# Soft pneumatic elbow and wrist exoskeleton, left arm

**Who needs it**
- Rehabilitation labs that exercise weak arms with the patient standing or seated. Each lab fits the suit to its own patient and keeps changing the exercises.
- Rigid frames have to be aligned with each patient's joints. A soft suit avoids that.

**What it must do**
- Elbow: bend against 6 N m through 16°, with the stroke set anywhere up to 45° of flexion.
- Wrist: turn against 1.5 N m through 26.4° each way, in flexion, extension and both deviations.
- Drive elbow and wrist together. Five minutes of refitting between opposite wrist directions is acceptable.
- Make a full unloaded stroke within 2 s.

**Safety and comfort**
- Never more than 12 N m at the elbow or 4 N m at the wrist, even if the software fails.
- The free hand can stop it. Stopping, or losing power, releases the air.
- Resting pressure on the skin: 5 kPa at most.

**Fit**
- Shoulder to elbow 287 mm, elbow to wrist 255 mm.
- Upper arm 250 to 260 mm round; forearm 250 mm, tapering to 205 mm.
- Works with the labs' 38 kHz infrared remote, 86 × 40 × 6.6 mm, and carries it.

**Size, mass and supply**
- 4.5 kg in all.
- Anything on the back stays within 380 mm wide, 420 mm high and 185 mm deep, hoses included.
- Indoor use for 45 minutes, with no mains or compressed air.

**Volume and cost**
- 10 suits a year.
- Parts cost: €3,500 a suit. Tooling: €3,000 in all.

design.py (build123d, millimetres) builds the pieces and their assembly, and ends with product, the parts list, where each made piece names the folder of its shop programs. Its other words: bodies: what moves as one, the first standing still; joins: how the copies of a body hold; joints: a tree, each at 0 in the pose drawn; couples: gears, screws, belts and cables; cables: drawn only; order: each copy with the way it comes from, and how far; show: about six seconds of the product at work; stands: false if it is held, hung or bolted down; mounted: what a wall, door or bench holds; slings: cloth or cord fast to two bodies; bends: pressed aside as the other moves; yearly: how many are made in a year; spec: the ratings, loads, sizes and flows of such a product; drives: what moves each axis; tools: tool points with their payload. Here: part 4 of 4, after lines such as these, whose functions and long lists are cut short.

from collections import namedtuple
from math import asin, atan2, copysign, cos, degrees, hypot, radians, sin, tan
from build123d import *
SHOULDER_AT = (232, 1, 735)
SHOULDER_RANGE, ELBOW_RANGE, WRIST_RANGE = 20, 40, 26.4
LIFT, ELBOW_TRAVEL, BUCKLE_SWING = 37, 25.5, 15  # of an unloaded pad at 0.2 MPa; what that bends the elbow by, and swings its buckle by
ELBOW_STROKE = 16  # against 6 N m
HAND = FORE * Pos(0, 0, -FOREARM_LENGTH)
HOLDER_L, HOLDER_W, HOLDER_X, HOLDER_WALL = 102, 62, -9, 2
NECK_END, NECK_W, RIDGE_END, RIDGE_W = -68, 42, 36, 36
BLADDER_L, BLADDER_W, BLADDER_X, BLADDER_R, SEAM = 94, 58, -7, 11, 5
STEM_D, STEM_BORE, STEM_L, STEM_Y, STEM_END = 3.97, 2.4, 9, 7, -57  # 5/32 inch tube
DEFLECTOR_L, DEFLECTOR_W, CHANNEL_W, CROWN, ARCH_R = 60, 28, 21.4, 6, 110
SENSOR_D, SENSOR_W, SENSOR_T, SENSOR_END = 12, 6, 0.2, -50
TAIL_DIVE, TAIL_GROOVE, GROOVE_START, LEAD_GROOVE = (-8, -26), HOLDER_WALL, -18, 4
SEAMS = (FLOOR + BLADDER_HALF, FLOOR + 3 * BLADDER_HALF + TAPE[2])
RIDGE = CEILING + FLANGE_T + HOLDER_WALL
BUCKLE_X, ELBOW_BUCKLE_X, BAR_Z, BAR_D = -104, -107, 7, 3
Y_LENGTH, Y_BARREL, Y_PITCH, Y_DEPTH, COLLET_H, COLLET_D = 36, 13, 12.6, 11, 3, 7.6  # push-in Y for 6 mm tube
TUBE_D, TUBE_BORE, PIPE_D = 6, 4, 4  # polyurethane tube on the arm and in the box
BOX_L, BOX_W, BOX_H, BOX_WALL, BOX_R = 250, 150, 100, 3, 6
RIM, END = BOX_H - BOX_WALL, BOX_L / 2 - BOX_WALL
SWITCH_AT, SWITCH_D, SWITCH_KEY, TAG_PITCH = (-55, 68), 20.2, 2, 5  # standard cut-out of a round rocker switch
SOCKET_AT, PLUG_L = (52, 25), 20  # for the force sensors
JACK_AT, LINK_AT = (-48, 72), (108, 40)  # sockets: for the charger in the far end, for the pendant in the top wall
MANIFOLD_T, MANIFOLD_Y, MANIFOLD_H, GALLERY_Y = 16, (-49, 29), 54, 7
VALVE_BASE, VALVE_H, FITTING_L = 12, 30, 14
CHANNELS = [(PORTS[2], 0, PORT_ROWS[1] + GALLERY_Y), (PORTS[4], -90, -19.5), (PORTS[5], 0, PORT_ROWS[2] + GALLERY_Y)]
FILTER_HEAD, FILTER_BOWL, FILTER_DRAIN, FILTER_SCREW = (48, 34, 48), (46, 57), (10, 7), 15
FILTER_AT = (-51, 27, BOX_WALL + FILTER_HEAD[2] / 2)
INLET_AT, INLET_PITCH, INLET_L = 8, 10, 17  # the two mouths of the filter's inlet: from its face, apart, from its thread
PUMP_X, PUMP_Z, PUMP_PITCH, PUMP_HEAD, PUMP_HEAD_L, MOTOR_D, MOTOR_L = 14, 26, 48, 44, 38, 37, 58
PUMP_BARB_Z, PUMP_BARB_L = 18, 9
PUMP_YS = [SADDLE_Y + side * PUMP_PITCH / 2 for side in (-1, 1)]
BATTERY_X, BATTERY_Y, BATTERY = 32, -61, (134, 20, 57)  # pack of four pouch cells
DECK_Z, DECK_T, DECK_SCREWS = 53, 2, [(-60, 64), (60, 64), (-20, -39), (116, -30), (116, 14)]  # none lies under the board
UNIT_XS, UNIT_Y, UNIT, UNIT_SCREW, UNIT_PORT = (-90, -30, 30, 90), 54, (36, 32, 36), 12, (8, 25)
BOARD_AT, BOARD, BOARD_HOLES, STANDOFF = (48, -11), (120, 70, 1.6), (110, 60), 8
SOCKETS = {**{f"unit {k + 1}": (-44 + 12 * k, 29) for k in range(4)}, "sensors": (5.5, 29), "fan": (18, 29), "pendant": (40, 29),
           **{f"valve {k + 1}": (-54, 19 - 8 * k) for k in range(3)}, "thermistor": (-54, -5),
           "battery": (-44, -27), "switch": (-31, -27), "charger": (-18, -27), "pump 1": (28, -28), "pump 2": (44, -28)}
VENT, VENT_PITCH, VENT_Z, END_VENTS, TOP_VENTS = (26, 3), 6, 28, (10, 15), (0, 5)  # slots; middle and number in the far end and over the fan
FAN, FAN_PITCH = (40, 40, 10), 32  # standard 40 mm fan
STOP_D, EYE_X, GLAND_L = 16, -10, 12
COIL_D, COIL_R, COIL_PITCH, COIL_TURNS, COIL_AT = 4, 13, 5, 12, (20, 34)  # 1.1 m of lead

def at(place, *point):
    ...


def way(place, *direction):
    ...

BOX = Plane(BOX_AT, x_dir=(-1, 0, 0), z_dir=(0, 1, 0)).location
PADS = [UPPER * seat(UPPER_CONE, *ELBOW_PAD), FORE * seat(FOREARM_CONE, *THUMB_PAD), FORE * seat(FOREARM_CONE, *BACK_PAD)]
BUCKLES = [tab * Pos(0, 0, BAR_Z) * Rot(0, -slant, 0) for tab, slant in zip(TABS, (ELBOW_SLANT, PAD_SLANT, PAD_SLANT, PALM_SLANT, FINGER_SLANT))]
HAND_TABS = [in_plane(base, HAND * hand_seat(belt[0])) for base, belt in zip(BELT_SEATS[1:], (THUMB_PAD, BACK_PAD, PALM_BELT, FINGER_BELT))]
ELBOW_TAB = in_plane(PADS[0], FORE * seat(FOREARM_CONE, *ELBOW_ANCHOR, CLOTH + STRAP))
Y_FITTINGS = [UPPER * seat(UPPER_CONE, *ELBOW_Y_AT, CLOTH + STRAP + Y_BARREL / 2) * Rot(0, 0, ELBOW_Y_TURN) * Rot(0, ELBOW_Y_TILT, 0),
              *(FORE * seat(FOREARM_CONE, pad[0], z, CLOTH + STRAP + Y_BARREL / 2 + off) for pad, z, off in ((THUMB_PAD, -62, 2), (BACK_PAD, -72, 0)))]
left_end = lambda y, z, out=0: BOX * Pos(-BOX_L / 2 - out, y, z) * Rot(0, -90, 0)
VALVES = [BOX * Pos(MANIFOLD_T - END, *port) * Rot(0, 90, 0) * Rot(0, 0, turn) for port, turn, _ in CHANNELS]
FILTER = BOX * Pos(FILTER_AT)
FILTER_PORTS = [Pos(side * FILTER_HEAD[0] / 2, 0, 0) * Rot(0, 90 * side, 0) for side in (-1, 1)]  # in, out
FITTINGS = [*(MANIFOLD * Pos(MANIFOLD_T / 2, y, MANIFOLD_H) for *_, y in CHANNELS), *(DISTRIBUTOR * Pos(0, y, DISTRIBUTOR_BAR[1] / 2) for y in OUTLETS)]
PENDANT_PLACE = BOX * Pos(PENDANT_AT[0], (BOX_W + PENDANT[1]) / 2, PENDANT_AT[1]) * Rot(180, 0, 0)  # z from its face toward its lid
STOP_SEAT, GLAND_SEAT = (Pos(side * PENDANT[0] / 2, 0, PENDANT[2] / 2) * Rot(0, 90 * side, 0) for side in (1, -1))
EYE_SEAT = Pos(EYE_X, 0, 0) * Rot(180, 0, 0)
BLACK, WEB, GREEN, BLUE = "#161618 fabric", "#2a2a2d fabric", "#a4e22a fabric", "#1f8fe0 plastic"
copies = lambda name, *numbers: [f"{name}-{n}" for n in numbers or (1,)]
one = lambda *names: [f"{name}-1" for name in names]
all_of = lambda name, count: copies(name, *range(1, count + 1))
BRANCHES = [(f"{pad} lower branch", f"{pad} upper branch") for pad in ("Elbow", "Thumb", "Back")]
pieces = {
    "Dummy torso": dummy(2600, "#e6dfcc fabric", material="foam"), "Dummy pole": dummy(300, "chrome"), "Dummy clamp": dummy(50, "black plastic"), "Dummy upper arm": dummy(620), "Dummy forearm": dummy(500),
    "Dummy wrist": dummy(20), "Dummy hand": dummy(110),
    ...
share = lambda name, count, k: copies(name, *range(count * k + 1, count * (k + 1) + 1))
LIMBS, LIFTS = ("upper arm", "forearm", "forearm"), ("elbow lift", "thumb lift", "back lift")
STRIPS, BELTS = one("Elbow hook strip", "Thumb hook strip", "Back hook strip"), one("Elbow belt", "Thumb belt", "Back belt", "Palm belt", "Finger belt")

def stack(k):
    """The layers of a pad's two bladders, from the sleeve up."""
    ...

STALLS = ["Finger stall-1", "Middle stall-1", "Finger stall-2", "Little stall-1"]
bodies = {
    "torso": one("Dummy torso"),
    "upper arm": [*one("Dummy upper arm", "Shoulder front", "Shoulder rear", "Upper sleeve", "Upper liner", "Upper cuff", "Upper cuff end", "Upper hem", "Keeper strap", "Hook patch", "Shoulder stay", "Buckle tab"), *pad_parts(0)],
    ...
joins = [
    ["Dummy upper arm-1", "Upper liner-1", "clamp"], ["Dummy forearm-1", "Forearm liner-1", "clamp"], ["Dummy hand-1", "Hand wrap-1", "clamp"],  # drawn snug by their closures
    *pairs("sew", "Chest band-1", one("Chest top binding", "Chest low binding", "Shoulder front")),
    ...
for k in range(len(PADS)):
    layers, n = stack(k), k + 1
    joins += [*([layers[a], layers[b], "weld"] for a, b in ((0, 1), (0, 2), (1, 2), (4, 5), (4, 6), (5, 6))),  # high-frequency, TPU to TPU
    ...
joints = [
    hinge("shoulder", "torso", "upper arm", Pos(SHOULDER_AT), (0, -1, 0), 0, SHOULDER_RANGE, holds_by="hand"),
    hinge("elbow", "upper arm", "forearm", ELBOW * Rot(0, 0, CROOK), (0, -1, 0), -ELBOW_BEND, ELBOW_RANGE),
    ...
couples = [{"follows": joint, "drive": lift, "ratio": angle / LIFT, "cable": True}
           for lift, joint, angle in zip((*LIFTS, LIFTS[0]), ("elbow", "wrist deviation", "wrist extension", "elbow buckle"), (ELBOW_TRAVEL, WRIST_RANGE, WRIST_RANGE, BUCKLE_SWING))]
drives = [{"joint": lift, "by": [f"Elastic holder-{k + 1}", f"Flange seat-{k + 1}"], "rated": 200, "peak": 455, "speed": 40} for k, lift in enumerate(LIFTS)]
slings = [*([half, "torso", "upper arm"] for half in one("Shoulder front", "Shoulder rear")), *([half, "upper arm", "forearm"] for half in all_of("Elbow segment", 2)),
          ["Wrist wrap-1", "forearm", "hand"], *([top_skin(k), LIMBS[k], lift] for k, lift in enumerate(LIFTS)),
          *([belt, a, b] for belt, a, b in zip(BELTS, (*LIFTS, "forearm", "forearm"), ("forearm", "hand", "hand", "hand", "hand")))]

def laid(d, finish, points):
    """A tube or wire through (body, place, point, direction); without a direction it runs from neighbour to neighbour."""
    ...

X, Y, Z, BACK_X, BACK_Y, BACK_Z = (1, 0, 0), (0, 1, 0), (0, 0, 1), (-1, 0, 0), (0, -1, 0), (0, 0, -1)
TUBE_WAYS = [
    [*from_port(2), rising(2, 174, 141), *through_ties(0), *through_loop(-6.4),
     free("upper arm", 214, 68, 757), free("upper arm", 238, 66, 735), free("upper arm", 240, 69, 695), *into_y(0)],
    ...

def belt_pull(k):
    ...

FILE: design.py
def sensor_lead(k):
    # The force sensor's own lead runs beside the pad's tube to the plug on the box. A loose bight beside the buckle pays out as the pad lifts
    outward = lambda body, x, y, z: Vector(1, 1, 0) if body == "torso" else Vector(x - SHOULDER_AT[0], y, max(z - SHOULDER_AT[2], 0))
    beside = [(body, Location(), Vector(spot) + Vector(heading).cross(outward(body, *spot)).normalized() * (TUBE_D + LEAD_D) / (2 if k else -2), heading)
              for body, spot, heading in laid(TUBE_D, BLUE, TUBE_WAYS[k])["through"][3:-2]]
    past = [(LIMBS[k], Y_FITTINGS[k], (x, -15, -3) if k else (x, 12, 8), None) for x in (-Y_LENGTH, 0)]
    bight = (LIMBS[k], PADS[k], (BUCKLE_X + 8, -37, 0) if k else (NECK_END - 14, -46, 4), None)
    groove = [(LIFTS[k], PADS[k], (SENSOR_END, y, RIDGE - TAIL_GROOVE + LEAD_D / 2 + 0.1), Y) for y in (-HOLDER_W / 2 + 4, -RIDGE_W / 2, 0)]
    start = [("torso", left_end(*SOCKET_AT), (0, 0, z), Z) for z in (PLUG_L + 2, 29)]
    return laid(LEAD_D, DARK, [*start, *beside, *past, bight, *groove])


in_box = lambda d, finish, *points: laid(d, finish, [("torso", BOX, p[:3], p[3] if len(p) > 3 else None) for p in points])
pipe = lambda *points: in_box(PIPE_D, BLUE, *points)
unit_port = lambda k, side, direction: [(UNIT_XS[k] + side * UNIT_PORT[0], UNIT_Y - UNIT[1] / 2 + y, DECK_Z + DECK_T + UNIT_PORT[1], direction) for y in (-6, 6)[::direction[1]]]
outlet = lambda k: [(*at(BOX.inverse() * FITTINGS[len(CHANNELS) + k], 0, 0, z), Z) for z in (5, FITTING_L + 1)]
gallery = lambda k: [(MANIFOLD_T / 2 - END, CHANNELS[k][2], BOX_WALL + MANIFOLD_H + z, BACK_Z) for z in (FITTING_L + 1, 5)]
RED, DARK, LEAD_D, XH_PITCH, VH_PITCH = "red rubber", "black rubber", 1.2, 2.5, 3.96  # JST XH and VH
CORES, MOTOR_END = (RED, DARK, "yellow rubber", "white rubber", "blue rubber"), PUMP_X + PUMP_HEAD_L + MOTOR_L


def wired(socket, cores, *points, pitch=XH_PITCH, aside=Y, tags=None):
    """Wires side by side, from the pins of a socket on the board to a unit, whose tags may stand further apart."""
    d, (x, y) = LEAD_D if pitch == XH_PITCH else 1.8, (a + b for a, b in zip(BOARD_AT, SOCKETS[socket]))
    steps = [Vector(aside) * (d + 0.2)] * (len(points) - 1) + [Vector(tags) if tags else Vector(aside) * (d + 0.2)]
    return [in_box(d, finish, *((x + n * pitch, y, DECK_Z + STANDOFF + BOARD[2] + z, Z) for z in (0, 7)), *((*(Vector(p[:3]) + step * n), *p[3:]) for p, step in zip(points, steps)))
            for n, finish in zip((k - (cores - 1) / 2 for k in range(cores)), CORES)]


def pendant_lead():
    """Five cores: from the pendant's gland, through the coil that lies on the box, to its plug."""
    (x, z), y, gland = COIL_AT, BOX_W / 2 + COIL_R + COIL_D / 2, at(BOX.inverse() * PENDANT_PLACE * GLAND_SEAT, 0, 0, GLAND_L)
    turns = [radians(45 * k) for k in range(8 * COIL_TURNS - 1)]
    coil = [(x + COIL_PITCH * degrees(t) / 360, y + COIL_R * cos(t), z - COIL_R * sin(t), (COIL_PITCH / radians(360), -COIL_R * sin(t), -COIL_R * cos(t))) for t in turns]
    top = BOX_W / 2 + 2 + PLUG_L
    return in_box(COIL_D, DARK, (gland.X + GLAND_L + 8, gland.Y, gland.Z, BACK_X), (*gland, BACK_X), (gland.X - 15, gland.Y + 3, gland.Z - 15, BACK_Z), *coil,
                  ((coil[-1][0] + LINK_AT[0]) / 2, top + 15, LINK_AT[1] + 4, X), (LINK_AT[0], top, LINK_AT[1], BACK_Y))


def in_pendant(finish, aside, middle, end, depth):
    """One core of that lead, from the gland to the stop button or the eye."""
    return laid(LEAD_D, finish, [("torso", PENDANT_PLACE * GLAND_SEAT, (0, aside / 2, -8), BACK_Z), ("torso", PENDANT_PLACE, Vector(middle) + Vector(0, aside, 0), None),
                                 ("torso", PENDANT_PLACE * end, (0, aside * way(end, *Y).Y, -depth), Z)])


def pump_hose(k, *between):
    """From the root of a pump's barb, along the floor and round the filter's head, to the bottom of a mouth of its inlet."""
    x, y, z = FILTER_AT[0] - FILTER_HEAD[0] / 2 - INLET_AT, FILTER_AT[1] + INLET_L, FILTER_AT[2] + (k - 0.5) * INLET_PITCH
    return pipe(*((PUMP_X - out, PUMP_YS[k], PUMP_BARB_Z, BACK_X) for out in (0, PUMP_BARB_L)), *between, (x + 3 * PIPE_D, y + 3 * PIPE_D, z, BACK_X), (x, y, z, BACK_Y), (x, y - 10, z, BACK_Y))


# Air: two pumps fill the filter's bowl, 0.1 l, where the water settles and drains off; the air leaves through the element to the distributor.
#   The controller throttles the pumps by the pressure switch's reading, and stops them at 0.24 MPa; they start again at 0.215 MPa.
#   That band holds 25 ml of free air, 0.5 s of one pump; a pump's run-down adds 0.003 MPa, and the relief valve opens at 0.25 MPa.
#   Each pad has its own regulator and valve; a valve fills its port, or vents it when off.
pipes = [pump_hose(0, (-8, -3, 17, Y), (-8, 25, 11, Y), (-8, 43, 11, Y), (-21, 56, 11, BACK_X)), pump_hose(1, (-7, 44, PUMP_BARB_Z, Y), (-19, 56, PUMP_BARB_Z, BACK_X)),
         pipe(*((FILTER_AT[0], y, FILTER_AT[2], BACK_Y) for y in (FILTER_AT[1] - FILTER_HEAD[1] / 2 - FILTER_BOWL[1] - FILTER_DRAIN[1] + 10, -BOX_W / 2))),
         pipe(*outlet(1), (-20, 6, 65, Z), (-33, 6, 78, BACK_X), (-68, 8, 79, BACK_X), (-82, 22, 80, Y), *unit_port(0, 1, Y)), pipe(*outlet(0), (-21, 16, 66, Z), *unit_port(1, 1, Y)),
         pipe(*outlet(2), (-20, -4, 68, Z), (-6, -4, 83, X), (24, 4, 83), (38, 22, 80, Y), *unit_port(2, 1, Y)),
         pipe(*outlet(3), (-20, -14, 72, Z), (-4, -14, 89, X), (66, -12, 88, X), (98, 12, 85, Y), *unit_port(3, 1, Y)),
         pipe(*unit_port(0, -1, BACK_Y), (-105, 10, 87, (-2, -3, 0)), *gallery(0)), pipe(*unit_port(1, -1, BACK_Y), (-50, 13, 85), (-98, -14, 89, (-3, -1, 0)), *gallery(1)),
         pipe(*unit_port(2, -1, BACK_Y), (6, 13, 87), (-40, -7, 91), (-97, -28, 89, (-5, -1, 0)), *gallery(2))]
# Supply: the 14.8 V pack (16.8 V charged), through a 5 A slow fuse and the power switch, feeds an XL4015, which makes the 12 V rail: 3.5 A at most.
#   Switched off, the same switch joins the pack to the charging socket, through a 3 A fuse and nothing that drops its voltage; the suit can't run while it charges.
#   The socket is keyed for a 4S lithium charger: 2 A up to 16.80 V (0.5%) at the pack, 4.2 V a cell, and off when the current has fallen to 0.2 A.
#   The controller reads the pack's voltage and thermistor. At 13.6 V or 50 C it sounds the buzzer, and lowers the arm slowly.
#   12 V rail: a 78M05, which makes 5 V, 40 mA, for the ATmega328P, two LM339, the buzzer, the infrared eye and the force sensors' dividers; an LM324; three regulators, 0.17 A each; pressure switch, 0.04 A; fan, 0.08 A.
#   Drive rail: the 12 V rail behind a relay that holds itself. Two pumps, 1.2 A each, on a MOSFET each; three valves, 0.08 A each, likewise.
#   The stop button lies in the relay's coil, behind a 0.1 A resettable fuse that guards the pendant's lead. One LM339 drops the relay too, without the firmware, when a belt's force sensor passes its trimmer: 130 N at the elbow, 60 N at the wrist.
#   The other drops it, or keeps it from pulling in, when a sensor reads under 0.22 V: a slack belt reads 0.45 V through the end-of-line resistor, a broken lead or a missing plug 0 V.
#   The firmware also stops when a pad is filled and its sensor doesn't rise.
#   Then all pads vent, until the suit is switched off and on. Each regulator takes its set point from a filtered PWM output, through a follower of the LM324; the pressure switch and the force sensors go to analogue inputs.
#   Each has a socket of its own name on the board, and its wires to it; the three force sensors share one, and so do the stop button and the eye.
valve_tags = lambda k, side: tuple(at(BOX.inverse() * VALVES[k], side * 7.5, GALLERY_Y / 2, VALVE_H - 8))
wires = [*wired("valve 1", 2, (-22, 14, 75), (-52, 20, 60), (-78, 6, 54), (*valve_tags(0, -1), BACK_Z)),
         *wired("valve 2", 2, (-20, 1, 76, BACK_X), (-45, -8, 67), (-74, -18, 58), (-85, -19, 32), (*valve_tags(1, -1), BACK_Y), aside=X),
         *wired("valve 3", 2, (-20, -9, 76, BACK_X), (-45, -20, 69), (-74, -32, 68), (*valve_tags(2, -1), BACK_Z)),
         *(lead for k, (x, way_there) in enumerate(zip(UNIT_XS, ([(-7, 22, 76), (-24, 24, 66), (-80, 26, 67)], [(6, 24, 78), (-20, 26, 70)], [(28, 24, 76)], [(52, 13, 77), (82, 14, 76)])))
           for lead in wired(f"unit {k + 1}", 3, *way_there, (x, UNIT_Y - UNIT[1] / 2, 67, Y), tags=(LEAD_D + 0.2, 0, 0))),
         *wired("pump 1", 2, (94, -26, 80), (114, -12, 66), (119, -12, 46), (MOTOR_END, PUMP_YS[0] + 4, PUMP_Z + 10, BACK_X), pitch=VH_PITCH),
         *wired("pump 2", 2, (104, -22, 85), (116, 24, 66), (119, 33, 46), (MOTOR_END, PUMP_YS[1] + 4, PUMP_Z + 10, BACK_X), pitch=VH_PITCH),
         *wired("battery", 2, (-12, -44, 78), (-52, -48, 68), (-66, -52, 46), (BATTERY_X - BATTERY[0] / 2, BATTERY_Y + 6.5, 32, X), pitch=VH_PITCH),
         *wired("thermistor", 2, (-16, -30, 75), (-44, -43, 62), (-58, -51, 52), (BATTERY_X - BATTERY[0] / 2, BATTERY_Y + 6.5, 42, X)),
         *wired("switch", 3, (0, -52, 84), (-70, -56, 76), (21 - BOX_L / 2, *SWITCH_AT, BACK_X), pitch=VH_PITCH, tags=(0, 0, TAG_PITCH)),
         *wired("charger", 2, (52, -50, 80), (BOX_L / 2 - 13, *JACK_AT, X), pitch=VH_PITCH),
         *wired("fan", 2, (64, 26, 75), (58, 27, 62), (53, 28, 52), (48, 42, 50.5), (44, 60, 46), (TOP_VENTS[0] + FAN[0] / 2, 67, 40, BACK_X)),
         *wired("pendant", 5, (102, 24, 78), (116, 42, 62), (113, 46, 46), (LINK_AT[0], BOX_W / 2 - 13, LINK_AT[1], Y), aside=X),
         *wired("sensors", 4, (44, 26, 76), (28, 31, 61), (-20, 32, 62), (-60, 31, 59), (-92, 34, 51), (-102, 46, 36), (13 - BOX_L / 2, *SOCKET_AT, BACK_X)),
         pendant_lead(), *(in_pendant(finish, aside, (-10, 0, 22), STOP_SEAT, 26) for finish, aside in zip(CORES[3:], (-3, 3))),
         *(in_pendant(finish, aside, (-15, 0, 19), EYE_SEAT, 13) for finish, aside in zip(CORES, (-1.4, 0, 1.4)))]
cables = [*(laid(TUBE_D, BLUE, points) for points in TUBE_WAYS), *(belt_pull(k) for k in range(len(PADS))), *(sensor_lead(k) for k in range(len(PADS))), *pipes, *wires]

# ---------------------------------------------------------------- order of assembly
put = lambda names, direction=None, travel=60, place=Location(): {"put": names, **({"from": list(way(place, *direction)), "travel": travel} if direction else {})}
wound = lambda *names, how="wound": [{"put": [name], "in_place": how} for name in names]
boxed = lambda names, direction=Z, travel=120: put(names, direction, travel, BOX)

nutted = lambda name, back, place=BOX: {"put": [name], "path": [list(way(place, *back)), list(way(place, 0, 0, BOX_H))]}
held = lambda names, direction=Z, travel=40: put(names, direction, travel, PENDANT_PLACE)


def actuator(k):
    n, on_pad = k + 1, lambda names, direction=Z, travel=30: put(names, direction, travel, PADS[k])
    return {"group": f"actuator {n}", "steps": [
        put(stack(k)[:1]), *(on_pad([layer]) for layer in stack(k)[1:]), on_pad(share("Hose barb", 2, k), BACK_X), *wound(*one(*BRANCHES[k]), how="threaded"),
        on_pad([f"Flange seat-{n}"]), on_pad(share("Flange insert", 3, k)), on_pad([f"Elastic holder-{n}"], X, 150),  # stretched over the stack, once the hoses are on and tested
        on_pad([f"Deflector-{n}"]), on_pad(share("Deflector screw", 3, k)), *wound(f"Force sensor-{n}", STRIPS[k], how="threaded"),  # the sensor's tail goes in under a gate, and is stuck down
        on_pad([f"Sensor puck-{n}"]), *wound(f"Glide tape-{n}", how="threaded"), put([f"Y fitting-{n}", *share("Y collet", 3, k)], BACK_X, 30, Y_FITTINGS[k])]}


order = [
    *map(actuator, range(len(PADS))),
    {"group": "valve block", "steps": [put(one("Manifold")), boxed(one("Gallery plug"), BACK_Y), boxed(all_of("Valve", 3), X, 40), boxed(all_of("Valve screw", 6), X, 40), boxed(copies("Pipe fitting", 1, 2, 3))]},
    {"group": "supply block", "steps": [
        put(one("Air filter")), boxed(one("Inlet fitting"), BACK_X), *(boxed([name], X) for name in ("Banjo seal-1", "Distributor-1", "Banjo seal-2", "Banjo bolt-1")),
        boxed(["Gallery plug-2"], BACK_Y), boxed(one("Relief valve")), boxed(copies("Pipe fitting", 4, 5, 6, 7))]},
    {"group": "deck", "steps": [put(one("Deck")), boxed(all_of("Standoff", 4)), boxed([*all_of("Regulator", 3), "Pressure switch-1"]), boxed(all_of("Unit screw", 8), BACK_Z)]},
    {"group": "control box", "steps": [
        put(one("Box")), boxed(all_of("Box insert", 14)), boxed(one("Fan")), boxed(all_of("Fan screw", 4), Y), boxed(all_of("Fan nut", 4), BACK_Y, 20),
        boxed(["@valve block"]), boxed(["@supply block"]), boxed(all_of("Floor screw", 4), BACK_Z), *(boxed([f"Port fitting-{k}", f"Port collet-{k}"], BACK_X) for k in range(1, 7)),
        boxed(one("Power switch", "Sensor socket"), BACK_X), boxed(one("Pendant socket"), Y), nutted("Bush nut-1", (10, 0, 0)), nutted("Bush nut-3", (0, -12, 0)),
        # Each pump gets its hose on the bench. Once it is clamped, the free end, over 130 mm long, is bowed and pushed into the filter's inlet.
        {"group": "pumps", "steps": [put(all_of("Pump", 2)), *wound(*all_of("Pump sleeve", 4))]}, boxed(["@pumps"]), boxed(one("Pump clamp")), boxed(all_of("Clamp screw", 3)),
        {"group": "padded bar", "steps": [put(one("Battery bar")), boxed(all_of("Battery pad", 2), BACK_Z)]}, boxed(one("Battery")), boxed(["@padded bar"]), boxed(all_of("Bar screw", 2)),
        boxed(["@deck"]), boxed(all_of("Deck screw", 5)), boxed(one("Control board")), boxed(all_of("Board screw", 4)),
        boxed(one("Charging socket"), X), nutted("Bush nut-2", (-10.5, 0, 0)), boxed(one("Lid")), boxed(all_of("Lid screw", 4)), boxed(copies("End block", 1, 2), BACK_X), boxed(copies("End block", 3, 4), X)]},
    {"group": "pendant", "steps": [
        put(one("Pendant case")), held(all_of("Pendant insert", 2)), held(one("Stop button"), X), nutted("Stop nut-1", (-24, 0, 0), PENDANT_PLACE),
        held(one("Pendant gland"), BACK_X), nutted("Bush nut-5", (7, 0, 0), PENDANT_PLACE), held(one("Infrared eye"), BACK_Z), held(["Bush nut-4"]), held(one("Pendant lid")), held(all_of("Pendant screw", 2))]},
    put(one("Dummy pole", "Dummy clamp", "Dummy torso", "Dummy upper arm", "Dummy forearm", "Dummy wrist", "Dummy hand")),
    # The carrier is sewn on the bench, and then pulled on and closed
    *wound(*one("Shoulder stay", "Forearm liner", "Upper liner", "Forearm sleeve", "Upper sleeve"), *all_of("Elbow segment", 2), *STALLS,
           *one("Glove back", "Glove palm", "Thumb stall", "Hand wrap", "Hand flap", "Wrist wrap"),
           *one("Chest band", "Back band", "Shoulder front", "Shoulder rear", "Chest top binding", "Chest low binding", "Back top binding", "Back low binding", "Band closure", "Tube loop",
                "Upper cuff", "Upper cuff end", "Upper hem", "Keeper strap", "Hook patch", "Forearm flap", "Elbow strap", "Elbow strap end", "Forearm strap", "Forearm strap end")),
    *(put([f"@actuator {k + 1}"], Z, 40, pad) for k, pad in enumerate(PADS)),
    put(one("Elbow buckle socket", "Elbow buckle plug"), Z, 20, BUCKLES[0]),
    *(put([f"Wrist buckle socket-{k + 1}", f"Wrist buckle plug-{k + 1}"], Z, 20, place) for k, place in enumerate(BUCKLES[1:])),
    *wound(*all_of("Buckle tab", 5), *BELTS, how="threaded"),
    put(one("Elbow tab"), Z, 5, ELBOW_TAB), *(put([f"Hand tab-{k + 1}"], Z, 5, place) for k, place in enumerate(HAND_TABS)),
    put(one("Bag back"), Y, 100), put(["@control box"], Y, 100), put(["@pendant"], Z), put(one("Pendant plug"), Z, 30), *wound("Bag gusset-1", "Back piping-1", "Bag zip-1"), put(one("Bag front"), Y),
    *wound(*one("Front piping", "Pocket gusset", "Pocket base piping", "Pocket zip")), put(one("Pocket front"), Y), *wound("Pocket rim piping-1"),
    put(one("Remote", "Remote keys"), X), put(one("Side pocket"), X), put(one("Pocket binding"), X), put(one("Sensor plug"), X),
    put(one("Strap ring"), BACK_Y), put(all_of("Ladder lock", 2), BACK_Y), *wound(*all_of("Cable tie", 2), how="tied"),
    *wound(*one("Hang loop", "Left shoulder strap", "Right shoulder strap", "Left waist strap", "Right waist strap", "Chest strap"), how="threaded"),
    put(["Strap wing-1"], X, 5), put(["Strap wing-2"], BACK_X, 5),
]

product = {
    "name": "Soft pneumatic elbow and wrist exoskeleton", "yearly": 10, "pieces": pieces, "bodies": bodies, "joins": joins, "joints": joints, "couples": couples, "drives": drives, "slings": slings,
    "bends": [*([BELTS[k], f"Deflector-{k + 1}"] for k in range(len(PADS))), [BELTS[0], "Elbow buckle plug-1"]],
    "tools": [{"on": "Glove palm-1", "at": list(at(HAND, 0, 0, -45)), "payload_kg": 0.4}],  # the wearer's hand
    "cables": cables, "order": order,
    "show": [{"move": {"shoulder": 17}, "seconds": 0.7}, {"move": {"elbow lift": LIFT}, "seconds": 1}, {"move": {"back lift": LIFT}, "seconds": 1}, {"move": {"back lift": 0}, "seconds": 1},
             {"move": {"thumb lift": LIFT}, "seconds": 1}, {"move": {"thumb lift": 0, "elbow lift": 0}, "seconds": 1}, {"move": {"shoulder": 0}, "seconds": 0.7}],
    "stands": False, "mounted": one("Dummy pole"),
    "spec": {"grams": 3900, "volts": 14.8,  # 2.8 kg of control box, and an estimate of 1.1 kg for suit, tubes and bag
             "work": [{"drive": lift, "by": "fluid", "out": out, "travel": travel, "newtons": torque, "rated": 200}
                      for lift, out, travel, torque in zip(LIFTS, ("elbow", "wrist deviation", "wrist extension"), (ELBOW_STROKE, WRIST_RANGE, WRIST_RANGE), (6000, 1500, 1500))],
             "flows": [{"of": "air", "bar": 2, "in": list(at(pad, STEM_END + 1, y, z)), "out": list(at(pad, BLADDER_X, 0, z)), "bore": 2} for pad in PADS for y, z in zip((STEM_Y, -STEM_Y), SEAMS)]
             + [{"of": "air", "bar": 2, "in": list(at(fitting, 0, 0, 2)), "out": list(at(left_end(*port), 0, 0, -1)), "bore": 2} for fitting, (port, _, _) in zip(FITTINGS, CHANNELS)]
             + [{"of": "air", "bar": 2.5, "in": list(at(FILTER * FILTER_PORTS[1], 0, 0, -3)), "out": list(at(fitting, 0, 0, 2)), "bore": 2} for fitting in FITTINGS[len(CHANNELS):]],
             "loads": [*({"on": f"Deflector-{k + 1}", "newtons": 455, "way": list(way(pad, 0, 0, -1)), "at": list(at(pad, 0, 0, RIDGE + CROWN))} for k, pad in enumerate(PADS)), {"in": "Manifold-1", "bar": 2.5}, {"in": "Distributor-1", "bar": 2.5}]},
}
